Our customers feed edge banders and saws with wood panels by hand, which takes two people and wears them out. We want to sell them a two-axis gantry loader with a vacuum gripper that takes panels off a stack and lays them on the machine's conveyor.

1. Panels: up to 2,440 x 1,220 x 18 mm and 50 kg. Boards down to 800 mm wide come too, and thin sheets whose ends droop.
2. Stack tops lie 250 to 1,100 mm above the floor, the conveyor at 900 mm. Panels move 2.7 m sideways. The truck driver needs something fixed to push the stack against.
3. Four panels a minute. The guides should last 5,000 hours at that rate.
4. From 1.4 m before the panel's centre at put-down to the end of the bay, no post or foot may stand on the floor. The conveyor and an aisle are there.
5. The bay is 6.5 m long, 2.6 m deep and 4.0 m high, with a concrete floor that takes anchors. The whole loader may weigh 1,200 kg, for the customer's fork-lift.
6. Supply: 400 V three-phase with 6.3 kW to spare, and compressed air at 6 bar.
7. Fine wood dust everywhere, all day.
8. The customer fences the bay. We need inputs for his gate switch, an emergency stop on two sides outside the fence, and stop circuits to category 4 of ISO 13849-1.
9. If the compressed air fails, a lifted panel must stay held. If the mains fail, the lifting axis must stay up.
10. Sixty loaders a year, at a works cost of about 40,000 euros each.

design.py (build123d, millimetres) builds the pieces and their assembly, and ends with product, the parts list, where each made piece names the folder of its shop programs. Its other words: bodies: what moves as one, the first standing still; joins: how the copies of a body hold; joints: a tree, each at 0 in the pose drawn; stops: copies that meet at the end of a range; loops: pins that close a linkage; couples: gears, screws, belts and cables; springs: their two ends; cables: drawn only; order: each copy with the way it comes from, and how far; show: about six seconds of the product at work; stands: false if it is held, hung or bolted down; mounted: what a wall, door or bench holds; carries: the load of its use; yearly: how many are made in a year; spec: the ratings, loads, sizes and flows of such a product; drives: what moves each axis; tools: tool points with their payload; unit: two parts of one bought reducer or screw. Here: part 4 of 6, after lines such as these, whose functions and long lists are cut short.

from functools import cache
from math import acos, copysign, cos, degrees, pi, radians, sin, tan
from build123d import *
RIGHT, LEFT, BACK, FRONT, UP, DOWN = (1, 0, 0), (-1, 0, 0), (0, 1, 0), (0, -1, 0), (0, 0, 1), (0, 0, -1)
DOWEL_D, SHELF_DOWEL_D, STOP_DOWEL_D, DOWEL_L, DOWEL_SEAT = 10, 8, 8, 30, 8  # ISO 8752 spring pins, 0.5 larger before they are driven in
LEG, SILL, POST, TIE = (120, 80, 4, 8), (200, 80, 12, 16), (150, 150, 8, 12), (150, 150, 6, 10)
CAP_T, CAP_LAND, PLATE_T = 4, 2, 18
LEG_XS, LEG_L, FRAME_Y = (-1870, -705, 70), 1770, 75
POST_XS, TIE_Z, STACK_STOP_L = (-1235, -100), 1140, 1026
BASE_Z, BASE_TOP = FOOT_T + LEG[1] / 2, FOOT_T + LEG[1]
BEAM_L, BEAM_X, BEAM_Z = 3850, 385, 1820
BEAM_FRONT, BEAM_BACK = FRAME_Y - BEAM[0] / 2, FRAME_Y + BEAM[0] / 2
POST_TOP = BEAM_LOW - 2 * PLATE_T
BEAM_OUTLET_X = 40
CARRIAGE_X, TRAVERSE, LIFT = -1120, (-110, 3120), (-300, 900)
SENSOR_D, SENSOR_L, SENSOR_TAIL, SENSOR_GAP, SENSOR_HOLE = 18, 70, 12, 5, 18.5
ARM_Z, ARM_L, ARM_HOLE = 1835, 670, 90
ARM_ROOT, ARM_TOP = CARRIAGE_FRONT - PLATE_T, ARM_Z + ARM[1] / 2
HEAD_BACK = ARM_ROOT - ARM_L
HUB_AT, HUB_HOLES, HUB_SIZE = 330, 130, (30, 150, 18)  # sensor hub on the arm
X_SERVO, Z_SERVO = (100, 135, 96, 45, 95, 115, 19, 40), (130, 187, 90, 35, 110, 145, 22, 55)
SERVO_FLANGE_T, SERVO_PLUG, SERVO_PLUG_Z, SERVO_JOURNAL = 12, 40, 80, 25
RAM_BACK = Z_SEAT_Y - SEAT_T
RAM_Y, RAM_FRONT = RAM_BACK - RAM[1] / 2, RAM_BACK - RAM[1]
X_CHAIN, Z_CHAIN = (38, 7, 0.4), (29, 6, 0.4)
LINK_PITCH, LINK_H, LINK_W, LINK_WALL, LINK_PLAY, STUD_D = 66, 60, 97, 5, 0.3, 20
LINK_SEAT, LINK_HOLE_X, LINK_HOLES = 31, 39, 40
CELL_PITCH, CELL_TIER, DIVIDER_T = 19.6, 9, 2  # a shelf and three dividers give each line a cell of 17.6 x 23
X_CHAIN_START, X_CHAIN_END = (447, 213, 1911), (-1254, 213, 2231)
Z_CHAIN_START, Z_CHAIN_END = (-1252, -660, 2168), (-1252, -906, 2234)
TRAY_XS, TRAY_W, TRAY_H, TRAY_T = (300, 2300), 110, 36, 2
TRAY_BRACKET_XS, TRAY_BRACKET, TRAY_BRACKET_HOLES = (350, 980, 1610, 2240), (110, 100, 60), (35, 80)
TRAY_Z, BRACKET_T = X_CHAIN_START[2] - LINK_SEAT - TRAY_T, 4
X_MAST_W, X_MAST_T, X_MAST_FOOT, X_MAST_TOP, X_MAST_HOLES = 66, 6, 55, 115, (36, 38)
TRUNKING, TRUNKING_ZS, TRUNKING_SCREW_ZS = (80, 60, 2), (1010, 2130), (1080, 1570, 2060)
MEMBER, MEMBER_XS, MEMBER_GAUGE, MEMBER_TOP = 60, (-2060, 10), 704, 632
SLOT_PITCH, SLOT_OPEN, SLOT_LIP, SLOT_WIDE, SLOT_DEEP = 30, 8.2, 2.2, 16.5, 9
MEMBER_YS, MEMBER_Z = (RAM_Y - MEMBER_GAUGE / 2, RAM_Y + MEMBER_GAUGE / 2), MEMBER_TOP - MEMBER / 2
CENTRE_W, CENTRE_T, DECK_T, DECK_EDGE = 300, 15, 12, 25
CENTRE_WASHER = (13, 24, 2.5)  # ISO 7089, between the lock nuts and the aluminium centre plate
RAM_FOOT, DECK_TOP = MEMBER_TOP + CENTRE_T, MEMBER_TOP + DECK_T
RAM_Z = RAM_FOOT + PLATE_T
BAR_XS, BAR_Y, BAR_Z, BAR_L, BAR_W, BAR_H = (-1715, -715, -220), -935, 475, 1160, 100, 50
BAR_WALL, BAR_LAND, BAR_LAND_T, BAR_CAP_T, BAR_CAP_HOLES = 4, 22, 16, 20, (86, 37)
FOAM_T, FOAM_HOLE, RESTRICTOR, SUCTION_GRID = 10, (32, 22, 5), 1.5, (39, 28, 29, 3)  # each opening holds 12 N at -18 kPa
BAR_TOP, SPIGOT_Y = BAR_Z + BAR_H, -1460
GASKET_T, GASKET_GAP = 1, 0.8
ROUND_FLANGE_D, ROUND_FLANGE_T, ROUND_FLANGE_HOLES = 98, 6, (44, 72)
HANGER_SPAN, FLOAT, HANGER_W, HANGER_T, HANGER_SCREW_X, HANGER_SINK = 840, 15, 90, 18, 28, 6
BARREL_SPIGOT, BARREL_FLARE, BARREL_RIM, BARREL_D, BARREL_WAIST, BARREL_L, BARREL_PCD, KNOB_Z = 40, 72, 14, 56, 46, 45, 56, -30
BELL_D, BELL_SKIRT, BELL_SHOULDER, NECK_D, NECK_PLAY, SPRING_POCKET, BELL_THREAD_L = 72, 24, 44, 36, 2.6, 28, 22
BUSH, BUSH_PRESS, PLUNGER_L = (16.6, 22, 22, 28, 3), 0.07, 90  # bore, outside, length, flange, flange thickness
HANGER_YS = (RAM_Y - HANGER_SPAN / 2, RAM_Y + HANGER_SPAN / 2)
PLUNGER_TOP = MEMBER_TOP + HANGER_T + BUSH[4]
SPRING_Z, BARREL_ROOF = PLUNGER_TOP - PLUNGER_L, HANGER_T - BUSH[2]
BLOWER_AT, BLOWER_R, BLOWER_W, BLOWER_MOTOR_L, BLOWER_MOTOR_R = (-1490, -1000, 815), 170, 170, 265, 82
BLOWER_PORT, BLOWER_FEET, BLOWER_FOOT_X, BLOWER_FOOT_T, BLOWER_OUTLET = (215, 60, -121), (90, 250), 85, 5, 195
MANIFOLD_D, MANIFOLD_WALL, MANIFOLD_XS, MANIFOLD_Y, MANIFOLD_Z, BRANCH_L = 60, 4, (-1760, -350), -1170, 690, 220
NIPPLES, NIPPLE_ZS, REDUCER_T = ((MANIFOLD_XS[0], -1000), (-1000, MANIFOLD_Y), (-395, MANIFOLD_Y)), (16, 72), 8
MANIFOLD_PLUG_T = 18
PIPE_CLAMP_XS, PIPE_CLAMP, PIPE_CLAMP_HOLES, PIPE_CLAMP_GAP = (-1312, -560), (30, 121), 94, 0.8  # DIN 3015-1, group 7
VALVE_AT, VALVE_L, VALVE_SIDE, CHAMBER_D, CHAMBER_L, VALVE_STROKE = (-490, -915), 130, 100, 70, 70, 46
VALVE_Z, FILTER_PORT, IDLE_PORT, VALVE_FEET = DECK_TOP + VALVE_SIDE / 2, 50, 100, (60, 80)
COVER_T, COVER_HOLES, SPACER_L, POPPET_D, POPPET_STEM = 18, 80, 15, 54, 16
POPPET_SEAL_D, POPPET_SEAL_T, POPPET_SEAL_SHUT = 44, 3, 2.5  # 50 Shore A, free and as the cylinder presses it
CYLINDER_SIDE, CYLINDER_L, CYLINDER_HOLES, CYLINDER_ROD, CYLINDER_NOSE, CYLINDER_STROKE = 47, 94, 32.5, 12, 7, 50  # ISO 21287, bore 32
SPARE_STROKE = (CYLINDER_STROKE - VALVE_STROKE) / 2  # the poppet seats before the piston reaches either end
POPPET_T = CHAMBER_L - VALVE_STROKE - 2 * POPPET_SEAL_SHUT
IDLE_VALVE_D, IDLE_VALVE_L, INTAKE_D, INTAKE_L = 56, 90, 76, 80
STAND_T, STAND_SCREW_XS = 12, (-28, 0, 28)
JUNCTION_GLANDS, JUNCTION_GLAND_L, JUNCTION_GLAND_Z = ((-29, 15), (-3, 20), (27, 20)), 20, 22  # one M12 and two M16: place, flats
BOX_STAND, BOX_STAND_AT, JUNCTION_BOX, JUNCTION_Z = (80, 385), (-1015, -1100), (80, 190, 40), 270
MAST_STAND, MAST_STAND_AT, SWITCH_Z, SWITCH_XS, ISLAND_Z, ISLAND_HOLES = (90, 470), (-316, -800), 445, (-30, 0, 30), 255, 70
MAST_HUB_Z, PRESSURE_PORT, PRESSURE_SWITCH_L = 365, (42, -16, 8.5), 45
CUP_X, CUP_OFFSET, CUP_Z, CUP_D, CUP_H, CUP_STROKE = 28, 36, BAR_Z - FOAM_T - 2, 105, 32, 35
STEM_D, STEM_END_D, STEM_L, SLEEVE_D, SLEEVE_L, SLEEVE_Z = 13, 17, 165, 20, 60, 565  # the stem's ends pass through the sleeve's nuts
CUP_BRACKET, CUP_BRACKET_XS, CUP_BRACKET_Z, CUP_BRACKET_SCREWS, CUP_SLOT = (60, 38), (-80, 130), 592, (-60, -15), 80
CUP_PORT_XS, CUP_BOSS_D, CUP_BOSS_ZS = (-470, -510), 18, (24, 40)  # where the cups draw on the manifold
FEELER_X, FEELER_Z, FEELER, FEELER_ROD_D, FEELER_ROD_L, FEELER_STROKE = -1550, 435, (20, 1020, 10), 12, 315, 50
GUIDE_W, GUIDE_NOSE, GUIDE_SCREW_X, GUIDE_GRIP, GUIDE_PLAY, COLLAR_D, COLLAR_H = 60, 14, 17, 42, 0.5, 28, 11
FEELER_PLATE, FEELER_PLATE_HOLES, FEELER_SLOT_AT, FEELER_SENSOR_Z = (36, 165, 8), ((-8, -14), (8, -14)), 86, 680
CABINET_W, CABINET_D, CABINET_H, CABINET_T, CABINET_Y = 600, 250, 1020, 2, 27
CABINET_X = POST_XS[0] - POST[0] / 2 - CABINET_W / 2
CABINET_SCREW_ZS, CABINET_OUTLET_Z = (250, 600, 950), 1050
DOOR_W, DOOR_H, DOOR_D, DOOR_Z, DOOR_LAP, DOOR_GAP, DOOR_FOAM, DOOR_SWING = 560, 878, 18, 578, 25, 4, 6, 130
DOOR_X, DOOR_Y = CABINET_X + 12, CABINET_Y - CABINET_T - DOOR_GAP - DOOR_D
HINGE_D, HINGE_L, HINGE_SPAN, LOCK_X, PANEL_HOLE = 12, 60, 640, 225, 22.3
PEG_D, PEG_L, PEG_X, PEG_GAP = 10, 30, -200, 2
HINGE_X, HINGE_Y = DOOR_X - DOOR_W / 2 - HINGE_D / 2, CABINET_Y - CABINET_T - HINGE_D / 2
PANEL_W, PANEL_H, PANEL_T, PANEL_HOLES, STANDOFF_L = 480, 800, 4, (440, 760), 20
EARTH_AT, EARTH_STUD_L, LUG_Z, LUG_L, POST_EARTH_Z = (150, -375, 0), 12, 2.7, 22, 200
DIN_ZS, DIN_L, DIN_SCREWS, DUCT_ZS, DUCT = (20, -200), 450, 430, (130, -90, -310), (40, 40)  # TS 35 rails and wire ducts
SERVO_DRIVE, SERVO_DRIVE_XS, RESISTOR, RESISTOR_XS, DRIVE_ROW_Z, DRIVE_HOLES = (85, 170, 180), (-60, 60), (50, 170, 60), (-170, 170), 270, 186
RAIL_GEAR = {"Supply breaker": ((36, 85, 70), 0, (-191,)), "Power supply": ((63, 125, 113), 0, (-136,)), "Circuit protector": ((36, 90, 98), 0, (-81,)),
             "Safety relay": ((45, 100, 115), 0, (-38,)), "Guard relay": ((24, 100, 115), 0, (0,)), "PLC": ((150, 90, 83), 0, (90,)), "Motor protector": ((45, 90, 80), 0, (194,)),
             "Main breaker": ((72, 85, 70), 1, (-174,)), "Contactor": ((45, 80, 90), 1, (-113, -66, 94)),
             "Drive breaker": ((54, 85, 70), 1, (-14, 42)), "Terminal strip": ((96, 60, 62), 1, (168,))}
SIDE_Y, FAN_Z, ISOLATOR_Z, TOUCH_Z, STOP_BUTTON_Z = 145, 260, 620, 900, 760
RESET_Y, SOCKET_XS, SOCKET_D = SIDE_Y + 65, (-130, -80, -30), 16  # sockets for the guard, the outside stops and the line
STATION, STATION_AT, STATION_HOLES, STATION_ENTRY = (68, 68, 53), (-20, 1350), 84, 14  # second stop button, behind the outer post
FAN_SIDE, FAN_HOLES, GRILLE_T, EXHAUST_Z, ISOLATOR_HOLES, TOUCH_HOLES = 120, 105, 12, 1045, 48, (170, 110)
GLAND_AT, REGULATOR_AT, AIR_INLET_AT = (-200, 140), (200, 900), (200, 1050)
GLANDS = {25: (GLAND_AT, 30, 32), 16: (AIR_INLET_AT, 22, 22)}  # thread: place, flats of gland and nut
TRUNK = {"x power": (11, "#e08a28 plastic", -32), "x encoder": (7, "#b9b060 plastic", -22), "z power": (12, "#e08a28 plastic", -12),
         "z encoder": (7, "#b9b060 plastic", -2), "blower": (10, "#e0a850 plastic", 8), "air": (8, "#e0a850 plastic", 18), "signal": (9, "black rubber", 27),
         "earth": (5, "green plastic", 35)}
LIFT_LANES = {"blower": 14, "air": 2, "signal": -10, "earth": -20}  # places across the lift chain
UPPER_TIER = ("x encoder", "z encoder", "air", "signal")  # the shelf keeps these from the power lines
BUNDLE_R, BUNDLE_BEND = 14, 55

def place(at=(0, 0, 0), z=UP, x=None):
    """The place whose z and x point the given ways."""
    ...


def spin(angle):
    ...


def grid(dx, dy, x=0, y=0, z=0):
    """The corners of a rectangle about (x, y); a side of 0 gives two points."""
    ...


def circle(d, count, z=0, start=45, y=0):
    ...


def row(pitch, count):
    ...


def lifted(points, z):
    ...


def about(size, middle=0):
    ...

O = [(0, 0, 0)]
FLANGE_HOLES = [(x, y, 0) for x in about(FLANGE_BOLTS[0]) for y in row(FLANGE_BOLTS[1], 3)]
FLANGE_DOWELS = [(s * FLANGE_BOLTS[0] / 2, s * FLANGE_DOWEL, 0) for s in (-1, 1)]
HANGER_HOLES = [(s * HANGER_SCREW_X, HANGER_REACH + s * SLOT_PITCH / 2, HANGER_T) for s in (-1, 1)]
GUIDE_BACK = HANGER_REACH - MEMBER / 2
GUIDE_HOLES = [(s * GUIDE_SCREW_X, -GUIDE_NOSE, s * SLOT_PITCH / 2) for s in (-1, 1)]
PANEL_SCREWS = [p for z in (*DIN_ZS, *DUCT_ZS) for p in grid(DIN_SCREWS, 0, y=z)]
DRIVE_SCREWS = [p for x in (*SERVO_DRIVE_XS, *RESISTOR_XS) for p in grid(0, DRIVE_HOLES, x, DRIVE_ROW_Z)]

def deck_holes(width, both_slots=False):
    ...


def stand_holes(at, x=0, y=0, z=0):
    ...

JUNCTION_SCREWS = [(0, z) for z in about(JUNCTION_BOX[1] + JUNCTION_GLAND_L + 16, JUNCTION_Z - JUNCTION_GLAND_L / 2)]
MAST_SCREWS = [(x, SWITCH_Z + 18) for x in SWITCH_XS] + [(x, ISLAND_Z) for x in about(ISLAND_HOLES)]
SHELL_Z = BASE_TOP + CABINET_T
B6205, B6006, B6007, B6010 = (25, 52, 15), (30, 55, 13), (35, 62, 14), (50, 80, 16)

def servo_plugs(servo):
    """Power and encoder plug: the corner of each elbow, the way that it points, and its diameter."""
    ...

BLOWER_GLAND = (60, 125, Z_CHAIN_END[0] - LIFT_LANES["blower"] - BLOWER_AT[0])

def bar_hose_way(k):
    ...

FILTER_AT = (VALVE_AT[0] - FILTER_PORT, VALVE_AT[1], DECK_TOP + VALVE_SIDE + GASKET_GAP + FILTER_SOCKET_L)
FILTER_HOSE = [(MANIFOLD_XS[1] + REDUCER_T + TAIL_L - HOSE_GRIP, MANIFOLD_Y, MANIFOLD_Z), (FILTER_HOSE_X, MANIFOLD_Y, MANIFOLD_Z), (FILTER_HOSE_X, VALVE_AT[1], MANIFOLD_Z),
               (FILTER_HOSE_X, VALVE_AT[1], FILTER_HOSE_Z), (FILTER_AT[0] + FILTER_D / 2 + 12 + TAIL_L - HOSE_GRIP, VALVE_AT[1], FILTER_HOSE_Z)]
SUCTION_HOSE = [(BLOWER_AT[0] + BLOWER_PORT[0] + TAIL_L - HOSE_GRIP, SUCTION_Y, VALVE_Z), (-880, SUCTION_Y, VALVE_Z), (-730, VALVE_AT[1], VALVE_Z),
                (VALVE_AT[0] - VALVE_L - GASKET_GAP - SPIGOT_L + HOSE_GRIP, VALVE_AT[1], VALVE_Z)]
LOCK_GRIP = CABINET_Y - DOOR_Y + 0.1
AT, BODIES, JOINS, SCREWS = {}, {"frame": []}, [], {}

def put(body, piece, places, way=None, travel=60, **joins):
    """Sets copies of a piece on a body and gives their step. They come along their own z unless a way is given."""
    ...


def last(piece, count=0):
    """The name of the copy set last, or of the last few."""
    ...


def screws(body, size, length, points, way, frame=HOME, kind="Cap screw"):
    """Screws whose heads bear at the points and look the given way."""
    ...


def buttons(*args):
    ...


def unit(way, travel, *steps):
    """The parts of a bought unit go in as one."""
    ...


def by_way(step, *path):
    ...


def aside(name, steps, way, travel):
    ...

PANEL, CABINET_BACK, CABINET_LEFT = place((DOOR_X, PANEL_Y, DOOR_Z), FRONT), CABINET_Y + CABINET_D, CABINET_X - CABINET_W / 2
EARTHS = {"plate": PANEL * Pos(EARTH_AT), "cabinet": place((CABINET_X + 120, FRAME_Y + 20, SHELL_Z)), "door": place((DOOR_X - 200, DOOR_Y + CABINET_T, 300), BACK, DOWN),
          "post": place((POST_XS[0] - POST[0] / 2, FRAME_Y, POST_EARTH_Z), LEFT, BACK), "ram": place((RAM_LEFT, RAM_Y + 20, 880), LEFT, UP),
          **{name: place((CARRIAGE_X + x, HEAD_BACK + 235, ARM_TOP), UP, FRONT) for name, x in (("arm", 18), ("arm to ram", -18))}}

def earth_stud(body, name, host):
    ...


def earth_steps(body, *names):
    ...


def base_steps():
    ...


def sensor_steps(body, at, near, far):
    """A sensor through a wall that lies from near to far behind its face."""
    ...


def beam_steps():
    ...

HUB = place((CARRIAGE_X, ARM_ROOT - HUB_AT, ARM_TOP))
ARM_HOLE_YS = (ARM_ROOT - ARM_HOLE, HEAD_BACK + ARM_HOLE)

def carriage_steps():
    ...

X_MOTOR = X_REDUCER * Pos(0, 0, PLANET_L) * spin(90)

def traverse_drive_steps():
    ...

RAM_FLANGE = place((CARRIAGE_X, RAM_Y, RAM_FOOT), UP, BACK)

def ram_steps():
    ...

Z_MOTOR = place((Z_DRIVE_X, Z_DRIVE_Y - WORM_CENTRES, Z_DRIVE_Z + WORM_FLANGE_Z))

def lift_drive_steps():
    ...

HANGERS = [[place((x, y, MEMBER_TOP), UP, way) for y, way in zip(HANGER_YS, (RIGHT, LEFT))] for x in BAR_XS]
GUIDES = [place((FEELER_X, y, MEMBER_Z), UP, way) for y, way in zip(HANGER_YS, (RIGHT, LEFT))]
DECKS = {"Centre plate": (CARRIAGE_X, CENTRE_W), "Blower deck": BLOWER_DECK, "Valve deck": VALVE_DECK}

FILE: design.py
MEMBER_BACKS = [y + MEMBER / 2 for y in MEMBER_YS]
CUP_BRACKET_HOLES = [(x, y, MEMBER_Z + SLOT_PITCH / 2) for x in CUP_BRACKET_SCREWS for y in MEMBER_BACKS]
BAR_PORT_Y = BAR_Y - BAR_L / 2 - GASKET_GAP - BAR_CAP_T / 2


def deck_screws(name, z):
    x, width = DECKS[name]
    return [(x + a, RAM_Y + y, z) for a, y, _ in deck_holes(width, name == "Centre plate")]


def gripper_frame_steps():
    b = "ram"
    nuts = ([place(p) for name in DECKS for p in deck_screws(name, MEMBER_TOP)] + [at * Pos(x, y, 0) for pair in HANGERS for at in pair for x, y, _ in HANGER_HOLES]
            + [at * place((x, GUIDE_BACK, z), FRONT) for at in GUIDES for x, _, z in GUIDE_HOLES] + [place(p, BACK) for p in CUP_BRACKET_HOLES])
    return [
        put(b, "Gripper member", [place((MEMBER_XS[0], y, MEMBER_Z)) for y in MEMBER_YS]),
        put(b, "Slot nut", [at * Pos(0, 0, -SLOT_LIP) for at in nuts], RIGHT, 1800),
        *[put(b, "Member cap", [place((x, y, MEMBER_Z), way) for y in MEMBER_YS], press=last("Gripper member", 2)) for x, way in zip(MEMBER_XS, (LEFT, RIGHT))],
        *[put(b, name, place((x, RAM_Y, MEMBER_TOP))) for name, (x, _) in DECKS.items()],
        put(b, "Washer M6", [place(p) for p in deck_screws("Centre plate", RAM_FOOT)]),
        screws(b, 6, 25, deck_screws("Centre plate", RAM_FOOT + 1.6), UP),
        screws(b, 6, 20, deck_screws("Blower deck", DECK_TOP) + deck_screws("Valve deck", DECK_TOP), UP)]


def flange_steps(body, piece, at):
    return [put(body, "Flange gasket", at), put(body, piece, at * Pos(0, 0, GASKET_GAP)),
            screws(body, 5, 16, grid(*ROUND_FLANGE_HOLES, z=GASKET_GAP + ROUND_FLANGE_T), UP, at)]


def hanger_steps(at):
    b = "ram"
    return [put(b, "Hanger plate", at), screws(b, 6, 20, lifted(HANGER_HOLES, HANGER_T - HANGER_SINK), UP, at),
            put(b, "Hanger barrel", at, DOWN, 90), screws(b, 5, 20, circle(BARREL_PCD, 3, HANGER_T - HANGER_SINK, 30), UP, at),
            put(b, "Hanger bush", at * place((0, 0, HANGER_T + BUSH[4]), DOWN), UP, press=last("Hanger barrel"))]


def bar_steps(k):
    b, x = f"bar {k + 1}", BAR_XS[k]
    bar = place((x, BAR_Y, BAR_Z), UP, BACK)
    steps = [put(b, "Vacuum bar", bar), put(b, "Foam pad", bar * Pos(0, 0, -FOAM_T), DOWN, glue=last("Vacuum bar"))]
    for cap, way, across in (("Bar port cap", FRONT, RIGHT), ("Bar end cap", BACK, LEFT)):
        end = place((x, BAR_Y + way[1] * BAR_L / 2, BAR_Z + BAR_H / 2), way, across)
        steps += [put(b, "Cap gasket", end), put(b, cap, end * Pos(0, 0, GASKET_GAP)), screws(b, 5, 25, grid(*BAR_CAP_HOLES, z=GASKET_GAP + BAR_CAP_T - 6), UP, end)]
    steps += [put(b, "Push-in fitting", place((x, BAR_PORT_Y, BAR_TOP))), *flange_steps(b, "Hose spigot", place((x, SPIGOT_Y, BAR_TOP), UP, BACK))]
    for y in HANGER_YS:
        bell = place((x, y, BAR_TOP), UP, BACK)
        steps += [put(b, "Hanger bell", bell), screws(b, 5, 16, grid(*ROUND_FLANGE_HOLES, z=ROUND_FLANGE_T), UP, bell), put(b, "Hanger spring", place((x, y, SPRING_Z)))]
    return [*[step for at in HANGERS[k] for step in hanger_steps(at)], *aside(b, steps, DOWN, 90),
            put(b, "Shoulder screw", [place((x, y, PLUNGER_TOP)) for y in HANGER_YS], travel=120),
            *[put("ram", "Star knob", at * place(((NECK_D + NECK_PLAY) / 2 + 16, 0, KNOB_Z), RIGHT), travel=30) for at in HANGERS[k]]]  # two turns more lock the float


def hose_steps(piece, corners, way):
    ends = [Vector(a) + (Vector(b) - Vector(a)).normalized() * 14 for a, b in (corners[:2], corners[:-3:-1])]
    clips = [place(p, p - Vector(a)) for p, a in zip(ends, (corners[0], corners[-1]))]
    clips = [at * spin(90) if abs(at.z_axis.direction.X) > 0.9 and at.z_axis.direction.X > 0 else at * spin(-90) if abs(at.z_axis.direction.X) > 0.9 else at for at in clips]
    return aside(piece.lower(), [put("ram", piece, place(corners[0])), *[put("ram", "Hose clip", at, tuple(-at.z_axis.direction), 35, clamp=last(piece)) for at in clips]], way, 50)


BLOWER, VALVE = place(BLOWER_AT, RIGHT), place((*VALVE_AT, VALVE_Z), RIGHT)
CYLINDER = VALVE * Pos(0, 0, COVER_T + SPACER_L)
CYLINDER_PORTS = [CYLINDER * place((0, CYLINDER_SIDE / 2, z), BACK) for z in (8, CYLINDER_L - 8)]
IDLE_VALVE = VALVE * place((VALVE_SIDE / 2, 0, -IDLE_PORT), RIGHT)


def valve_steps():
    b, poppet = "ram", VALVE * Pos(0, 0, -POPPET_SEAL_SHUT - POPPET_T)
    return [
        put(b, "Valve body", VALVE),
        *aside("valve cover", [
            put(b, "Valve cover", VALVE), put(b, "Spacer", [VALVE * Pos(p) for p in grid(CYLINDER_HOLES, CYLINDER_HOLES, z=COVER_T)]),
            unit(RIGHT, 40, put(b, "Cylinder body", CYLINDER), put("poppet", "Cylinder rod", CYLINDER * Pos(0, 0, -SPARE_STROKE))),
            screws(b, 5, 120, grid(CYLINDER_HOLES, CYLINDER_HOLES, z=CYLINDER_L), UP, CYLINDER),
            *aside("poppet", [put("poppet", "Poppet", poppet), put("poppet", "Poppet seal", poppet * Pos(0, 0, POPPET_T), glue="Poppet-1"),
                              put("poppet", "Poppet seal", poppet * place(z=DOWN), glue="Poppet-1")], LEFT, 50),
            screws("poppet", 8, 55, O, DOWN, poppet)], RIGHT, 60),
        screws(b, 6, 30, grid(COVER_HOLES, COVER_HOLES, z=COVER_T), UP, VALVE), put(b, "Check valve", CYLINDER_PORTS[0]), put(b, "Push-in branch", CYLINDER_PORTS[1]),
        *flange_steps(b, "Hose spigot", VALVE * place((0, 0, -VALVE_L), DOWN)),
        *flange_steps(b, "Filter socket", place((*FILTER_AT[:2], DECK_TOP + VALVE_SIDE))),
        put(b, "Idle valve", IDLE_VALVE), put(b, "Intake filter", IDLE_VALVE * Pos(0, 0, IDLE_VALVE_L)),
        unit(UP, 40, put(b, "Filter can", place(FILTER_AT)), put(b, "Filter element", place(FILTER_AT) * Pos(0, 0, 10)))]


def vacuum_steps():
    b, corner = "ram", (MANIFOLD_XS[0], MANIFOLD_Y, MANIFOLD_Z)
    clamps = [(x, MANIFOLD_Y, MANIFOLD_Z) for x in PIPE_CLAMP_XS]
    return [
        put(b, "Pipe clamp half", [place(p, DOWN) for p in clamps], UP),
        *aside("manifold", [
            put(b, "Manifold pipe", place(corner)), put(b, "Manifold branch", place(corner, UP, BACK), BACK, weld="Manifold pipe-1"),
            put(b, "Manifold plug", place(corner, BACK) * Pos(0, 0, BRANCH_L), weld="Manifold branch-1"),
            put(b, "Manifold outlet", place((MANIFOLD_XS[1], *corner[1:]), RIGHT), weld="Manifold pipe-1"),
            put(b, "Manifold nipple", [place((*p, MANIFOLD_Z + NIPPLE_ZS[0])) for p in NIPPLES], weld=["Manifold branch-1", "Manifold pipe-1", "Manifold pipe-1"]),
            put(b, "Cup boss", [place((x, MANIFOLD_Y, MANIFOLD_Z + CUP_BOSS_ZS[0])) for x in CUP_PORT_XS], weld="Manifold pipe-1")], UP, 80),
        put(b, "Push-in fitting", [place((x, MANIFOLD_Y, MANIFOLD_Z + CUP_BOSS_ZS[1])) for x in CUP_PORT_XS]),
        put(b, "Relief valve", place(corner, BACK) * Pos(0, 0, BRANCH_L + MANIFOLD_PLUG_T)),
        put(b, "Pipe clamp half", [place(p) for p in clamps], clamp="Manifold pipe-1"),
        screws(b, 6, 100, [p for x, y, z in clamps for p in grid(0, PIPE_CLAMP_HOLES, x, y, 2 * z - DECK_TOP - 4)], UP),
        by_way(unit(UP, 0, put(b, "Blower casing", BLOWER), put("impeller", "Blower rotor", BLOWER), put(b, "Blower stator", BLOWER),
                    put(b, "Blower bearing", [BLOWER * Pos(0, 0, z) for z in (-B6205[2], 170)])), [0, 0, 130], [0, -800, 0]),
        screws(b, 8, 16, grid(*BLOWER_FEET, BLOWER_AT[0] + BLOWER_FOOT_X, BLOWER_AT[1], DECK_TOP + BLOWER_FOOT_T), UP),
        put(b, "Silencer", BLOWER * place((0, BLOWER_OUTLET, -BLOWER_W / 2), BACK)),
        *hose_steps("Suction hose", SUCTION_HOSE, RIGHT),
        *aside("valve", valve_steps(), RIGHT, 60),
        screws(b, 8, 25, grid(*VALVE_FEET, VALVE_AT[0] - VALVE_L / 2, VALVE_AT[1], MEMBER_TOP), DOWN),
        *hose_steps("Filter hose", FILTER_HOSE, RIGHT),
        *[step for k, piece in enumerate(BAR_HOSES) for step in hose_steps(piece, bar_hose_way(k), UP)]]


BAR_HOSES = ("Left hose", "Middle hose", "Right hose")
BOX_FACE, MAST_FACE = place((*BOX_STAND_AT, RAM_FOOT), FRONT), place((*MAST_STAND_AT, DECK_TOP), FRONT)
MAST_HUB = MAST_FACE * place((0, MAST_HUB_Z, -STAND_T), DOWN)
FEELER_SENSORS = [at * place((COLLAR_D / 2 + 3, 0, FEELER_SENSOR_Z - MEMBER_Z), RIGHT) for at in GUIDES]


def gripper_fitting_steps():
    b = "ram"
    steps = [put(b, "Box stand", BOX_FACE, UP), screws(b, 6, 25, stand_holes(BOX_STAND_AT, z=MEMBER_TOP), DOWN),
             put(b, "Junction box", BOX_FACE * Pos(0, JUNCTION_Z, 0)), buttons(b, 4, 12, lifted(JUNCTION_SCREWS, 3), UP, BOX_FACE),
             put(b, "Valve mast", MAST_FACE, UP), screws(b, 6, 25, stand_holes(MAST_STAND_AT, z=MEMBER_TOP), DOWN),
             *[put(b, "Vacuum switch", MAST_FACE * Pos(x, SWITCH_Z, 0)) for x in SWITCH_XS], buttons(b, 4, 12, lifted(MAST_SCREWS[:3], 3), UP, MAST_FACE),
             put(b, "Valve island", MAST_FACE * Pos(0, ISLAND_Z, 0)), screws(b, 4, 25, lifted(MAST_SCREWS[3:], 17), UP, MAST_FACE),
             put(b, "Pressure switch", MAST_FACE * Pos(0, ISLAND_Z, 0) * place(PRESSURE_PORT, RIGHT)),
             put(b, "Sensor hub", MAST_HUB), screws(b, 4, 25, grid(0, HUB_HOLES, z=HUB_SIZE[2]), UP, MAST_HUB),
             put(b, "Cup bracket", [place((CUP_BRACKET_XS[0], y, CUP_BRACKET_Z)) for y in MEMBER_BACKS], BACK),
             buttons(b, 6, 12, [(x, y + BRACKET_T, z) for x, y, z in CUP_BRACKET_HOLES], BACK)]
    for k, y in enumerate(MEMBER_BACKS):
        cup, axis = f"cup {k + 1}", place((CUP_X, y + CUP_OFFSET, 0))
        steps += [unit(UP, 130, put(b, "Cup sleeve", axis * Pos(0, 0, SLEEVE_Z)), put(cup, "Cup stem", axis * Pos(0, 0, CUP_Z + CUP_H))),
                  put(b, "Sleeve nut", axis * Pos(0, 0, CUP_BRACKET_Z + BRACKET_T), travel=100), put(b, "Sleeve nut", axis * place((0, 0, CUP_BRACKET_Z), DOWN), travel=120),
                  put(cup, "Suction cup", axis * Pos(0, 0, CUP_Z), DOWN), put(cup, "Push-in elbow", axis * Pos(0, 0, CUP_Z + CUP_H + STEM_L))]
    for at in GUIDES:
        steps += [put(b, "Feeler guide", at), screws(b, 6, 50, [(x, GUIDE_BACK - GUIDE_GRIP, z) for x, _, z in GUIDE_HOLES], FRONT, at)]
    steps += [
        put("feeler", "Feeler rod", [place((FEELER_X, y, FEELER_Z + FEELER[2])) for y in HANGER_YS], travel=220),
        put("feeler", "Clamp collar", [place((FEELER_X, y, MEMBER_TOP), UP, LEFT) for y in HANGER_YS], travel=150, clamp=last("Feeler rod", 2)),
        put("feeler", "Clamp collar", [place((FEELER_X, y, MEMBER_TOP - MEMBER - FEELER_STROKE), DOWN) for y in HANGER_YS], travel=100, clamp=last("Feeler rod", 2)),
        # A second collar on each upper one keeps the sensor covered to the end of the stroke
        put("feeler", "Clamp collar", [place((FEELER_X, y, MEMBER_TOP + COLLAR_H), UP, LEFT) for y in HANGER_YS], travel=150, clamp=last("Feeler rod", 2)),
        put("feeler", "Feeler bar", place((FEELER_X, RAM_Y, FEELER_Z)), DOWN), screws("feeler", 6, 16, [(FEELER_X, y, FEELER_Z + 6) for y in HANGER_YS], DOWN)]
    wall = GUIDE_W / 2 - COLLAR_D / 2 - 3
    for k, (guide, sensor, way) in enumerate(zip(GUIDES, FEELER_SENSORS, (FRONT, BACK))):
        plate = guide * place((GUIDE_W / 2, 0, 0), RIGHT)
        steps += [*aside(f"feeler sensor {k + 1}", [put(b, "Feeler plate", plate), *sensor_steps(b, sensor, wall, wall + FEELER_PLATE[2])], way, 60),
                  screws(b, 5, 20, lifted(FEELER_PLATE_HOLES, FEELER_PLATE[2]), UP, plate)]
    return steps


def gripper_steps():
    return [*aside("gripper frame", [*gripper_frame_steps(), *[step for k in range(len(BAR_XS)) for step in bar_steps(k)], *gripper_fitting_steps()], DOWN, 100),
            screws("ram", 12, 55, lifted(FLANGE_HOLES, PLATE_T), UP, RAM_FLANGE),
            put("ram", "Washer M12", [RAM_FLANGE * place(p, DOWN) for p in lifted(FLANGE_HOLES, -CENTRE_T)]),
            put("ram", "Lock nut M12", [RAM_FLANGE * place(p, DOWN) for p in lifted(FLANGE_HOLES, -CENTRE_T - CENTRE_WASHER[2])]),
            put("ram", "Spring pin 10", [RAM_FLANGE * Pos(p) for p in lifted(FLANGE_DOWELS, -DOWEL_L / 2)], DOWN, press="Flange-2"),
            *vacuum_steps()]


PANEL_SOCKETS = [place((CABINET_X + x, CABINET_BACK, GLAND_AT[1]), BACK) for x in SOCKET_XS]
STOP_STATION = place((POST_XS[1] + STATION_AT[0], FRAME_Y + POST[1] / 2, STATION_AT[1]), BACK)

def cabinet_steps():
    b, t, right = "frame", CABINET_T, CABINET_X + CABINET_W / 2 - CABINET_T
    hinges, lock = [place((HINGE_X, HINGE_Y, z)) for z in about(HINGE_SPAN, DOOR_Z)], place((DOOR_X + LOCK_X, DOOR_Y, DOOR_Z), FRONT)
    fan, isolator = (place((CABINET_LEFT + t, SIDE_Y, z), RIGHT) for z in (FAN_Z, ISOLATOR_Z))
    grilles = place((CABINET_LEFT, SIDE_Y, FAN_Z), LEFT), place((CABINET_X, CABINET_BACK, EXHAUST_Z), BACK)
    touch, button = (place((CABINET_LEFT, SIDE_Y, z), LEFT) for z in (TOUCH_Z, STOP_BUTTON_Z))
    reset, peg = place((CABINET_LEFT, RESET_Y, STOP_BUTTON_Z), LEFT), place((DOOR_X + PEG_X, DOOR_Y + t, DOOR_Z + DOOR_H / 2 - DOOR_LAP - PEG_GAP - PEG_D / 2), BACK)
    regulator, *glands = (place((CABINET_X + x, CABINET_BACK, z), BACK) for x, z in (REGULATOR_AT, *[at for at, _, _ in GLANDS.values()]))
    return [
        *aside("cabinet", [
            put(b, "Cabinet end", place((CABINET_X, CABINET_BACK, BASE_TOP))), put(b, "Cabinet shell", place((CABINET_X, CABINET_BACK, SHELL_Z)), weld="Cabinet end-1"),
            put(b, "Cabinet end", place((CABINET_X, CABINET_BACK, BASE_TOP + CABINET_H - t)), weld="Cabinet shell-1"),
            put(b, "Cabinet front", place((CABINET_X, CABINET_Y, BASE_TOP), FRONT), weld="Cabinet shell-1"),
            put(b, "Hinge pin", hinges, FRONT, weld="Cabinet front-1"), earth_stud(b, "cabinet", "Cabinet end-1")], BACK, 200),
        *earth_steps(b, "cabinet"), put(b, "Toothed washer M6", EARTHS["post"] * Pos(0, 0, t)), put(b, "Earth lug", EARTHS["post"] * Pos(0, 0, LUG_Z)),
        buttons(b, 6, 12, [(0, 0, LUG_Z + 1)], UP, EARTHS["post"]),
        buttons(b, 8, 12, [(right, FRAME_Y, z) for z in CABINET_SCREW_ZS], LEFT),
        put(b, "Cable bush", place((right, FRAME_Y, CABINET_OUTLET_Z), LEFT), press="Inner post-1"),
        put(b, "Fan", fan), *[step for at in grilles for step in (put(b, "Filter grille", at), buttons(b, 4, 20, grid(FAN_HOLES, FAN_HOLES, z=GRILLE_T), UP, at))],
        put(b, "Nut M4", [grilles[1] * place(p, DOWN) for p in grid(FAN_HOLES, FAN_HOLES, z=-t)]),
        put(b, "Isolator", isolator), buttons(b, 4, 8, grid(ISOLATOR_HOLES, ISOLATOR_HOLES, z=-t), DOWN, isolator),
        put(b, "Isolator knob", isolator * place((0, 0, -t - 1), DOWN), press="Isolator-1"),
        put(b, "Touch panel", touch), buttons(b, 4, 8, grid(*TOUCH_HOLES, z=-t), DOWN, touch),
        put(b, "Stop button", button), put(b, "Panel nut", button * place((0, 0, -t), DOWN)),
        put(b, "Reset button", reset), put(b, "Panel nut", reset * place((0, 0, -t), DOWN)),
        put(b, "Panel socket", PANEL_SOCKETS), put(b, f"Gland nut M{SOCKET_D}", [at * place((0, 0, -t), DOWN) for at in PANEL_SOCKETS]),
        put(b, "Stop station", STOP_STATION), buttons(b, 4, 12, grid(0, STATION_HOLES, z=3), UP, STOP_STATION), put(b, "Stop button", STOP_STATION * Pos(0, 0, STATION[2])),
        put(b, "Filter regulator", regulator), buttons(b, 6, 10, grid(30, 0, z=-t), DOWN, regulator),
        *[step for size, at in zip(GLANDS, glands) for step in (put(b, f"Gland M{size}", at), put(b, f"Gland nut M{size}", at * place((0, 0, -t), DOWN)))],
        put(b, "Standoff", [PANEL * Pos(p) for p in grid(*PANEL_HOLES, z=-PANEL_T - STANDOFF_L)], travel=260),
        buttons(b, 6, 10, grid(*PANEL_HOLES, z=-PANEL_T - STANDOFF_L - t), DOWN, PANEL),
        *aside("switchgear", [
            put(b, "Mounting plate", PANEL),
            earth_stud(b, "plate", "Mounting plate-1"), *earth_steps(b, "plate"),
            put(b, "DIN rail", [PANEL * Pos(0, z, 0) for z in DIN_ZS]), buttons(b, 4, 6, lifted(PANEL_SCREWS[:4], 1), UP, PANEL),
            put(b, "Wire duct", [PANEL * Pos(0, z, 0) for z in DUCT_ZS]), buttons(b, 4, 6, lifted(PANEL_SCREWS[4:], 2), UP, PANEL),
            *[put(b, name, PANEL * Pos(x, DIN_ZS[rail], 0), snap=f"DIN rail-{rail + 1}")
              for x, name, rail in sorted((x, name, rail) for name, (_, rail, xs) in RAIL_GEAR.items() for x in xs)],
            put(b, "Servo drive", [PANEL * Pos(x, DRIVE_ROW_Z, 0) for x in SERVO_DRIVE_XS]), put(b, "Braking resistor", [PANEL * Pos(x, DRIVE_ROW_Z, 0) for x in RESISTOR_XS]),
            buttons(b, 4, 8, lifted(DRIVE_SCREWS, 3), UP, PANEL)], FRONT, 250),
        buttons(b, 6, 10, grid(*PANEL_HOLES), UP, PANEL),
        put(b, "Door gasket", place((DOOR_X, CABINET_Y - t, DOOR_Z), FRONT), glue="Cabinet front-1"),
        {"group": "door", "steps": [
            put("door", "Cabinet door", place((DOOR_X, DOOR_Y, DOOR_Z), BACK)), put("door", "Hinge socket", hinges, LEFT, weld="Cabinet door-1"),
            put("door", "Door peg", peg, weld="Cabinet door-1"), earth_stud("door", "door", "Cabinet door-1"), *earth_steps("door", "door"),
            unit(FRONT, 50, put("door", "Lock housing", lock), put("latch", "Lock insert", lock)), put("door", "Panel nut", lock * place((0, 0, -t), DOWN)),
            put("latch", "Lock cam", lock * place((0, 0, -LOCK_GRIP), DOWN, BACK)), buttons("latch", 6, 10, [(0, 0, -LOCK_GRIP - 3)], DOWN, lock)]},
        {"put": ["@door"], "turn": {"at": [HINGE_X, HINGE_Y, DOOR_Z], "axis": list(DOWN), "angle": 90}, "path": [[0, 0, 24], [-200, -120, 0]]}]


# ---------------------------------------------------------------- energy chains

CHAINS = {"traverse": (X_CHAIN, place(X_CHAIN_START), X_CHAIN_END, "frame", "carriage"), "lift": (Z_CHAIN, place(Z_CHAIN_START, FRONT, UP), Z_CHAIN_END, "carriage", "ram")}


def chain_pins(headings):
    pins = [0j]
    for heading in headings[:-1]:
        pins.append(pins[-1] + LINK_PITCH * complex(cos(radians(heading)), sin(radians(heading))))
    return pins


@cache
def chain_headings(axis, travel=0):
    """The way that each link points when the chain has rolled after its axis."""
    (count, bend, sag), frame, end = CHAINS[axis][:3]
    end = (frame.inverse() * Pos(end)).position

    def headings(start, turn):
        return [turn * min(max((k + 1 - start) / bend, 0), 1) - sag * max(k + 1 - start - bend, 0) for k in range(count - 1)] + [180]

    def miss(start, turn):
        return chain_pins(headings(start, turn))[-1] - complex(end.X + travel, end.Z)

    start, turn = (count - bend + (end.X + travel) / LINK_PITCH) / 2, 180
    for _ in range(20):
        e = miss(start, turn)
        a, b = (miss(start + 0.001, turn) - e) * 1000, (miss(start, turn + 0.001) - e) * 1000
        start, turn = start - (e / b).imag / (a / b).imag, turn - (e / a).imag / (b / a).imag
    return headings(start, turn)


def chain_bend(axis, k, travel=0):
    return chain_headings(axis, travel)[k] - chain_headings(axis, travel)[k - 1]


def chain_links(axis):
    """Body and place of each link."""
    (count, _, _), frame, _, fixed, moving = CHAINS[axis]
    bodies = [fixed, *[f"{axis} link {k}" for k in range(1, count - 1)], moving]
    return [(body, frame * Pos(pin.real, 0, pin.imag) * Rot(0, -heading, 0)) for body, pin, heading in zip(bodies, chain_pins(chain_headings(axis)), chain_headings(axis))]


def chain_steps(axis, way):
    links = chain_links(axis)
    steps = [put(body, "Chain link" if "link" in body else "Chain end", at, tuple(at.x_axis.direction), 70) for body, at in links]
    for side in (FRONT, BACK):
        studs = [put(body, "Chain stud", at * place((LINK_PITCH, side[1] * LINK_W / 2, 0), side)) for body, at in links[:-1]]
        steps.append(unit(studs[0]["from"], 15, *studs))
    walls = (TRAY_T, X_MAST_T) if axis == "traverse" else (BRACKET_T, BRACKET_T)
    return [*aside(f"{axis} chain", steps, way, 120),
            *[buttons(body, 6, wall + 8, grid(0, LINK_HOLES, LINK_HOLE_X, 0, s * (LINK_SEAT + wall)), (0, 0, s), at) for (body, at), s, wall in zip((links[0], links[-1]), (-1, 1), walls)]]


def tray_steps():
    b, brackets = "frame", [place((x, BEAM_BACK, TRAY_Z), LEFT) for x in TRAY_BRACKET_XS]
    return [*aside("tray", [put(b, "Chain tray", place((TRAY_XS[0], X_CHAIN_START[1], TRAY_Z))), put(b, "Tray bracket", brackets, DOWN, weld="Chain tray-1")], BACK, 100),
            buttons(b, 6, 12, [(x, BEAM_BACK + BRACKET_T, TRAY_Z - z) for x in TRAY_BRACKET_XS for z in TRAY_BRACKET_HOLES], BACK)]


# Steel is MAG welded, the manifold and the cabinet TIG welded; each weldment is painted before anything is screwed to it.
# Rails, racks and blocks are pushed against their shoulders while their screws are tightened; a gauge rack sets each joint before it is pinned.
# Screws on carriage, ram and gripper are set in medium thread locker, which also seals the poppet's.
# The frame is anchored before the beam goes on, and the ram is propped until its drive is in mesh.
ORDER = [*base_steps(), *beam_steps(), *cabinet_steps(), *tray_steps(), *carriage_steps(), *traverse_drive_steps(), *ram_steps(), *lift_drive_steps(), *gripper_steps(),
         *chain_steps("traverse", UP), *chain_steps("lift", LEFT)]
JOINS += [["Tie-1", "Outer post-1", "weld"], ["Stack stop-1", "Tie-1", "weld"], *[[f"Cabinet end-{k}", "Cabinet front-1", "weld"] for k in (1, 2)],
          *[[rib, cap, "weld"] for rib, cap in zip(last("Foot rib", 12), 2 * ["Leg cap-1", "Leg cap-2", "Leg cap-3", "Sill cap-2", "Sill cap-1", "Sill-1"])],
          ["Suction hose-1", "Hose spigot-4", "clamp"], ["Filter hose-1", "Manifold outlet-1", "clamp"],  # their other clips hold them on blower and filter
          *[[f"{piece}-1", f"Manifold nipple-{k + 1}", "clamp"] for k, piece in enumerate(BAR_HOSES)]]


# ---------------------------------------------------------------- cables and air lines

def lay(body, corners, radius, offset=(0, 0, 0)):
    """Points along straight runs with round bends. The offset from that line is carried round each bend."""
    corners, offset = [Vector(c) for c in corners], Vector(offset)
    ways = [(b - a).normalized() for a, b in zip(corners, corners[1:])]
    points = [(corners[0] + offset, ways[0])]
    for before, corner, after, a, b in zip(corners, corners[1:], corners[2:], ways, ways[1:]):
        angle = a.get_angle(b)
        if angle > 0.5:
            room = [(c - corner).length * (0.9 if c in (corners[0], corners[-1]) else 0.48) for c in (before, after)]
            back = min(radius * tan(radians(angle / 2)), *room)
            points.append((corner - a * back + offset, a))
            offset = offset.rotate(Axis((0, 0, 0), a.cross(b)), angle)
            points.append((corner + b * back + offset, b))
    points.append((corners[-1] + offset, ways[-1]))
    return [[body, [round(v, 2) for v in p], [round(v, 4) for v in way]] for p, way in points]


def point(at, *p):
    return tuple((at * Pos(*p)).position)


def cable(d, finish, *parts):
    return {"d": d, "finish": finish, "through": [p for part in parts for p in part]}


def in_chain(axis, name, across):
    """Each line runs in its own cell, and is tied to the cross bars of both end links; the ties are left out"""
    cell = min(row(CELL_PITCH, 4), key=lambda y: abs(y - across)), CELL_TIER if name in UPPER_TIER else -CELL_TIER
    return [[body, [round(v, 2) for v in point(at, LINK_PITCH / 2, *(cell if "link" in body else (across, 0)))], [round(v, 4) for v in at.x_axis.direction]]
            for body, at in chain_links(axis)]


def plug(servo, at, k):
    corner, way, _ = servo_plugs(servo)[k]
    return point(at, Vector(corner) + Vector(way) * SERVO_PLUG)


WIRE_DEPTH = 50


def terminal(name, side, k=0, dx=0):
    """A terminal in the upper (1) or lower (-1) face of a unit on the mounting plate."""
    if name in RAIL_GEAR:
        size, rail, xs = RAIL_GEAR[name]
        return xs[k] + dx, DIN_ZS[rail] + side * size[1] / 2, WIRE_DEPTH
    return (SERVO_DRIVE_XS if name == "Servo drive" else RESISTOR_XS)[k] + dx, DRIVE_ROW_Z + side * SERVO_DRIVE[1] / 2, WIRE_DEPTH


def duct_by(end):
    return min(DUCT_ZS, key=lambda z: abs(z - end[1])) if end[1] < DRIVE_ROW_Z else end[1] + 40


def wire(d, finish, a, b, lane=-215):
    """From a terminal or socket to a terminal over the ducts; it changes rows in the lane."""
    za, zb = duct_by(a), duct_by(b)
    start = [a] if a[2] == WIRE_DEPTH else [a, (*a[:2], WIRE_DEPTH)]
    corners = [*start, (a[0], za, WIRE_DEPTH), *([(lane, za, WIRE_DEPTH), (lane, zb, WIRE_DEPTH)] if za != zb else []), (b[0], zb, WIRE_DEPTH), b]
    return cable(d, finish, lay("frame", [point(PANEL, p) for p in corners], 4 * d))


def side_wire(d, finish, start, end):
    """From a unit in the cabinet's side to a terminal."""
    x, y, z = point(PANEL, end[0], duct_by(end), WIRE_DEPTH)
    lane, front = CABINET_LEFT + 85, CABINET_Y + 40
    return cable(d, finish, lay("frame", [start, (lane, *start[1:]), (lane, front, start[2]), (lane, front, z), (x, front + 50, z), (x, y, z), point(PANEL, end)], 4 * d))


def into_lug(name, reach):
    return [point(EARTHS[name], x, 0, LUG_Z + 3) for x in (LUG_L + reach, LUG_L)]


def earth_wires():
    """From the earth terminals to door, cabinet, post and mounting plate; the door's hangs in a loop."""
    def drop(dx, z):
        x, y, top = point(PANEL, terminal("Terminal strip", -1, dx=dx))
        return [(x, y, top), (x, y, z)]

    return [cable(4, "green plastic", *parts) for parts in (
        [lay("frame", [*drop(6, 200), (DOOR_X - 200, SIDE_Y + 30, 200), (DOOR_X - 200, SIDE_Y - 10, 175)], 25), lay("door", [point(EARTHS["door"], 100, 0, 60), *into_lug("door", 78)], 35)],
        [lay("frame", [*drop(18, SHELL_Z + LUG_Z + 3), *into_lug("cabinet", 43)], 15)],
        [lay("frame", [*drop(30, POST_EARTH_Z), *into_lug("post", 50)], 15)],
        [lay("frame", [*drop(42, DOOR_Z + EARTH_AT[1]), *into_lug("plate", 25)], 15)])]


def station_cable():
    """From the safety relay through both posts and the beam to the second stop button."""
    (u, v), end = (4, -18), terminal("Safety relay", 1, dx=6)
    (x, y, z), (sx, sy, sz) = point(PANEL, end[0], duct_by(end), WIRE_DEPTH), point(STOP_STATION, 0, 0, 8)
    front, gather, top = CABINET_Y + 20, CABINET_X + CABINET_W / 2 - 25, CABINET_OUTLET_Z + v
    return cable(5, "yellow plastic", lay("frame", [point(PANEL, end), (x, y, z), (x, front, z), (gather - 110, front, z), (gather - 110, front, top), (gather - 60, front + 15, top)], 20),
                 lay("frame", [(gather, FRAME_Y, CABINET_OUTLET_Z), (POST_XS[0], FRAME_Y, CABINET_OUTLET_Z), *[(x, FRAME_Y, BEAM_Z) for x in POST_XS],
                               (POST_XS[1], FRAME_Y, POST_TOP - 50)], BUNDLE_BEND, (0, u, v)),
                 lay("frame", [(sx, FRAME_Y, sz + 100), (sx, FRAME_Y, sz), (sx, sy, sz)], 30))


def cabinet_cables():
    black, blue, x = "black plastic", "blue plastic", CABINET_X + GLAND_AT[0]
    air_x = CABINET_X + REGULATOR_AT[0]
    guard, outside_stops, line = (point(PANEL.inverse() * at, 0, 0, -10) for at in PANEL_SOCKETS)
    return [
        cable(13, "black rubber", lay("frame", [(x, CABINET_BACK + 60, GLAND_AT[1]), (x, SIDE_Y, GLAND_AT[1]), (x, SIDE_Y, ISOLATOR_Z - 15), (CABINET_LEFT + 57, SIDE_Y, ISOLATOR_Z - 15)], 40)),
        side_wire(6, black, (CABINET_LEFT + 57, SIDE_Y, ISOLATOR_Z + 20), terminal("Main breaker", -1, dx=12)),
        wire(6, black, terminal("Main breaker", 1, dx=24), terminal("Contactor", 1, 0)),
        wire(6, black, terminal("Contactor", -1, 0), terminal("Contactor", -1, 1)),
        *[wire(6, black, terminal("Contactor", 1, 1, -12 * k), terminal("Drive breaker", 1, k)) for k in (0, 1)],
        *[wire(6, black, terminal("Drive breaker", -1, k), terminal("Servo drive", -1, k, -30), -215 - 8 * k) for k in (0, 1)],
        wire(5, black, terminal("Main breaker", 1), terminal("Motor protector", 1)),
        wire(5, black, terminal("Motor protector", -1, dx=-12), terminal("Contactor", -1, 2), 228),
        wire(5, black, terminal("Main breaker", 1, dx=12), terminal("Supply breaker", -1, dx=-12)),
        wire(5, black, terminal("Supply breaker", 1, dx=-12), terminal("Power supply", 1, dx=-20)),
        *[wire(5, black, terminal("Servo drive", 1, k, 30 * s), terminal("Braking resistor", 1, k, -18 * s)) for k, s in enumerate((-1, 1))],
        wire(4, blue, terminal("Power supply", 1), terminal("Circuit protector", 1, dx=-12)),
        wire(4, blue, terminal("Circuit protector", 1, dx=-4), terminal("Safety relay", 1, dx=-12)),
        wire(4, blue, terminal("Circuit protector", -1, dx=-12), terminal("Guard relay", -1, dx=-8)),
        wire(4, blue, terminal("Circuit protector", 1, dx=4), terminal("PLC", 1, dx=-66)),
        wire(4, blue, terminal("Circuit protector", -1), terminal("Terminal strip", 1, dx=-42)),
        wire(4, blue, terminal("Circuit protector", -1, dx=12), terminal("Terminal strip", 1, dx=-18)),
        *[wire(4, blue, terminal("Terminal strip", 1, dx=12 * k - 6), terminal("Servo drive", -1, k, 34), 222) for k in (0, 1)],
        *[wire(5, "grey plastic", terminal("PLC", 1, dx=24 + 24 * k), terminal("Servo drive", -1, k, 20)) for k in (0, 1)],
        wire(4, blue, terminal("Safety relay", -1, dx=12), terminal("Contactor", 1, 0, -12)),
        wire(4, blue, terminal("Safety relay", 1, dx=12), terminal("Contactor", -1, 1, 12), -228),
        wire(4, blue, terminal("PLC", -1, dx=18), terminal("Contactor", 1, 2, 12)),
        wire(5, blue, terminal("PLC", -1, dx=-18), terminal("Terminal strip", 1, dx=-30)),
        *[wire(4, blue, terminal("Circuit protector", -1, dx=6), terminal("Servo drive", -1, k, -15)) for k in (0, 1)],
        *[wire(4, "yellow plastic", terminal("Safety relay", 1, dx=18 - 36 * k), terminal("Servo drive", -1, k, 4)) for k in (0, 1)],
        side_wire(4, "green plastic", (CABINET_LEFT + 57, SIDE_Y - 9, ISOLATOR_Z - 15), terminal("Terminal strip", -1, dx=-6)),
        *earth_wires(),
        side_wire(5, "yellow plastic", (CABINET_LEFT + 45, SIDE_Y, STOP_BUTTON_Z), terminal("Safety relay", 1)),
        station_cable(),
        side_wire(5, "yellow plastic", (CABINET_LEFT + 45, RESET_Y, STOP_BUTTON_Z), terminal("Safety relay", -1, dx=-18)),
        wire(5, "yellow plastic", outside_stops, terminal("Safety relay", -1, dx=-8), -223),
        wire(5, "yellow plastic", guard, terminal("Guard relay", -1, dx=8), -228),
        wire(4, "yellow plastic", terminal("Guard relay", 1, dx=-6), terminal("Safety relay", 1, dx=-6)),
        wire(4, blue, terminal("Guard relay", 1, dx=6), terminal("PLC", 1, dx=-28)),
        wire(4, blue, terminal("Safety relay", -1), terminal("PLC", -1, dx=-54)),
        wire(5, "grey plastic", line, terminal("PLC", -1, dx=54), 222),
        side_wire(5, "grey plastic", (CABINET_LEFT, SIDE_Y, TOUCH_Z), terminal("PLC", 1, dx=-40)),
        *[side_wire(3, colour, (CABINET_LEFT + 26, SIDE_Y - 50, FAN_Z - 38 + dx / 2), terminal("Terminal strip", -1, dx=dx - 24)) for colour, dx in (("red plastic", -6), (blue, 6))],
        cable(8, "blue plastic", lay("frame", [(air_x + 25, CABINET_BACK + 25, REGULATOR_AT[1]), (air_x + 70, CABINET_BACK + 25, REGULATOR_AT[1]), (air_x + 70, CABINET_BACK + 25, 4)], 30))]


def hub_port(side, k):
    return point(HUB, side * (HUB_SIZE[0] / 2 + 10), row(26, 4)[k], HUB_SIZE[2] / 2)


def into_hub(side, k, reach):
    x, y, z = hub_port(side, k)
    return [(x + side * reach, y, z), (x, y, z)]


def junction_port(k):
    return point(BOX_FACE, JUNCTION_GLANDS[k][0], JUNCTION_Z - JUNCTION_BOX[1] / 2 - JUNCTION_GLAND_L, JUNCTION_GLAND_Z)


def into_mast_hub(side, k, reach):
    return [point(MAST_FACE, side * x, MAST_HUB_Z + row(26, 4)[k], -STAND_T - HUB_SIZE[2] / 2) for x in (reach, HUB_SIZE[0] / 2 + 10)]


def mast_cables():
    """Each switch, the coil plug and the rear feeler sensor has a socket of the mast's hub; a seventh leads to the junction box."""
    black, reach, leads = "black rubber", 70, []
    for x, side, k in zip(SWITCH_XS, (-1, -1, 1), (3, 2, 3)):
        z = MAST_HUB_Z + row(26, 4)[k]
        leads.append(([(x, SWITCH_Z - 13, 7), (x, z, 7), (side * reach, z, 7)], side, k))
    leads.append(([(-x, ISLAND_Z + 60, 45) for x in (21, reach)], -1, 1))
    x, z, depth = PRESSURE_PORT
    leads.append(([(x + PRESSURE_SWITCH_L + more, ISLAND_Z + z, depth) for more in (0, 18)], 1, 1))
    cables = [cable(4, black, lay("ram", [*[point(MAST_FACE, p) for p in start], *into_mast_hub(side, k, abs(start[-1][0]))], 14)) for start, side, k in leads]
    (x, y, z), lane, end = point(FEELER_SENSORS[1], 0, 0, SENSOR_L + SENSOR_TAIL), MEMBER_YS[1], into_mast_hub(1, 0, 56)
    cables.append(cable(4, black, lay("ram", [(x, y, z), (x - 25, y, z), (x - 25, lane, z), (end[0][0], lane, z), (*end[0][:2], z), *end], 20)))
    (x, y, z), end = junction_port(1), into_mast_hub(-1, 0, 100)
    return [*cables, cable(7, black, lay("ram", [(x, y, z), (x, y, 746), (-430, y, 746), (-430, -985, 770), (*end[0][:2], 770), *end], 30))]


def trunk_cable(name):
    """From the cabinet through post, beam and traverse chain, and on to what it feeds."""
    (d, finish, across), k = TRUNK[name], list(TRUNK).index(name)
    u, v = (0, 0) if name == "earth" else circle(2 * BUNDLE_R, len(TRUNK) - 1, start=0)[k][:2]
    gather, y, z = CABINET_X + CABINET_W / 2 - 25, X_CHAIN_START[1] + across, CABINET_OUTLET_Z + v
    if k < 4:
        x0, y0, z0 = point(PANEL, SERVO_DRIVE_XS[k // 2] + (-20, 5)[k % 2], DRIVE_ROW_Z + SERVO_DRIVE[1] / 2, 160)
        source = [(x0, y0, z0), (x0, y0, z), (gather - 60, FRAME_Y + u, z)]
    elif name == "air":
        x0, y0 = CABINET_X + REGULATOR_AT[0], CABINET_BACK + 25
        source = [(x0 - 25, y0, REGULATOR_AT[1]), (x0 - 70, y0, REGULATOR_AT[1]), (x0 - 70, y0 + 45, AIR_INLET_AT[1]), (x0, y0 + 45, AIR_INLET_AT[1]),
                  (x0, FRAME_Y + u, AIR_INLET_AT[1]), (gather - 40, FRAME_Y + u, AIR_INLET_AT[1])]
    else:
        x0, y0, z0 = point(PANEL, terminal("Contactor", 1, 2, -6) if name == "blower" else terminal("Terminal strip", 1, dx=18))
        source = [(x0, y0, z0), (x0, y0, z0 + 70), (x0, FRAME_Y + u - 25, z0 + 100), (x0, FRAME_Y + u - 25, z), (gather - 55, FRAME_Y + u - 10, z)]
    parts = [lay("frame", source, 3.5 * d),
             lay("frame", [(gather, FRAME_Y, CABINET_OUTLET_Z), (POST_XS[0], FRAME_Y, CABINET_OUTLET_Z), (POST_XS[0], FRAME_Y, BEAM_Z), (BEAM_OUTLET_X, FRAME_Y, BEAM_Z),
                           (BEAM_OUTLET_X, X_CHAIN_START[1] + 10, BEAM_Z), (BEAM_OUTLET_X + 70, X_CHAIN_START[1] + 10, BEAM_Z)], BUNDLE_BEND, (0, u, v)),
             lay("frame", [(TRAY_XS[0] - 10, y, X_CHAIN_START[2]), (TRAY_XS[0] + 30, y, X_CHAIN_START[2])], 0), in_chain("traverse", name, across)]
    x0, under = X_CHAIN_END[0] - LINK_PITCH, X_CHAIN_END[2] - 110
    turn = [(x0 - 5, y, X_CHAIN_END[2]), (x0 - 55, y, X_CHAIN_END[2]), (x0 - 55, y, under)]
    if k < 2:
        px, py, pz = plug(X_SERVO, X_MOTOR, k)
        rise = [(px, y, pz)] if k == 0 else [(px, y, under), (px, py + 35, under), (px, py + 35, pz)]
        return cable(d, finish, *parts, lay("carriage", [*turn, *rise, (px, py, pz)], 3.3 * d))
    u, v = (0, 0) if name == "earth" else circle(22, 5, start=0)[k % 5][:2]
    curl = [(CARRIAGE_X + 10, 213, 2050), (CARRIAGE_X + 95, 213, 2050), (CARRIAGE_X + 95, -30, 2075), (CARRIAGE_X, ARM_HOLE_YS[0], 2000)]
    parts.append(lay("carriage", [*turn, (x0 + 20, y, under)], 3.3 * d))
    if name == "signal":
        return cable(d, finish, *parts, lay("carriage", curl[:3], BUNDLE_BEND, (0, u, v)), lay("carriage", [(CARRIAGE_X + 65, -280, ARM_TOP + 9), *into_hub(1, 3, 40)], 30))
    parts.append(lay("carriage", [*curl, (CARRIAGE_X, ARM_HOLE_YS[0], ARM_Z), (CARRIAGE_X, ARM_HOLE_YS[1], ARM_Z), (CARRIAGE_X, ARM_HOLE_YS[1], ARM_TOP + 15)], BUNDLE_BEND, (0, u, v)))
    ex, ey, ez = parts[-1][-1][1]
    if k < 4:
        px, py, pz = plug(Z_SERVO, Z_MOTOR, k - 2)
        return cable(d, finish, *parts, lay("carriage", [(ex, ey, ez + 10), (ex, ey, 2035), (px, HEAD_BACK + 10, 2035), (px, py, 2035), (px, py, pz)], 3.3 * d))
    if name == "earth":
        return cable(d, finish, *parts, lay("carriage", [(ex, ey, ez + 10), (ex, ey, ez + 45), (ex + 18, ey + 45, ez + 45), *into_lug("arm", 30)], 18))
    return cable(d, finish, *parts, *down_the_ram(name, [(ex, ey, ez + 10), (ex, ey, 2000)]))


def down_the_ram(name, start):
    """Through the lift chain and the trunking to the gripper."""
    across = LIFT_LANES[name]
    x, y, low, behind = Z_CHAIN_START[0] - across, Z_CHAIN_END[1], TRUNKING_ZS[0] - 70, RAM_BACK + 80 - across
    if name == "blower":
        end = [(x, y, low), point(BLOWER, BLOWER_GLAND)]
    elif name == "earth":
        end = [(x, y, low + 40), *into_lug("ram", 25)]
    else:
        end = [(x, y, low + 20), (x, behind, low - 100), (x, behind, RAM_Z + 25)]
        if name == "air":
            ix, iy, iz = point(MAST_FACE, -25, ISLAND_Z - 30, 9)
            end += [(-800, behind, RAM_Z + 25), (-680, behind, RAM_Z + 80), (-420, iy, RAM_Z + 80), (ix, iy, RAM_Z + 80), (ix, iy, iz)]
        else:
            jx, jy, jz = junction_port(2)
            end += [(jx + 70, behind, RAM_Z + 25), (jx + 70, RAM_Y, 765), (jx + 70, jy, 765), (jx, jy, 765), (jx, jy, jz)]
    return [lay("carriage", [*start, (x, Z_CHAIN_START[1], start[-1][2] + 30), (x, Z_CHAIN_START[1], Z_CHAIN_START[2] - 40)], 35), in_chain("lift", name, across),
            lay("ram", [(x, y, TRUNKING_ZS[1]), *end], 32)]
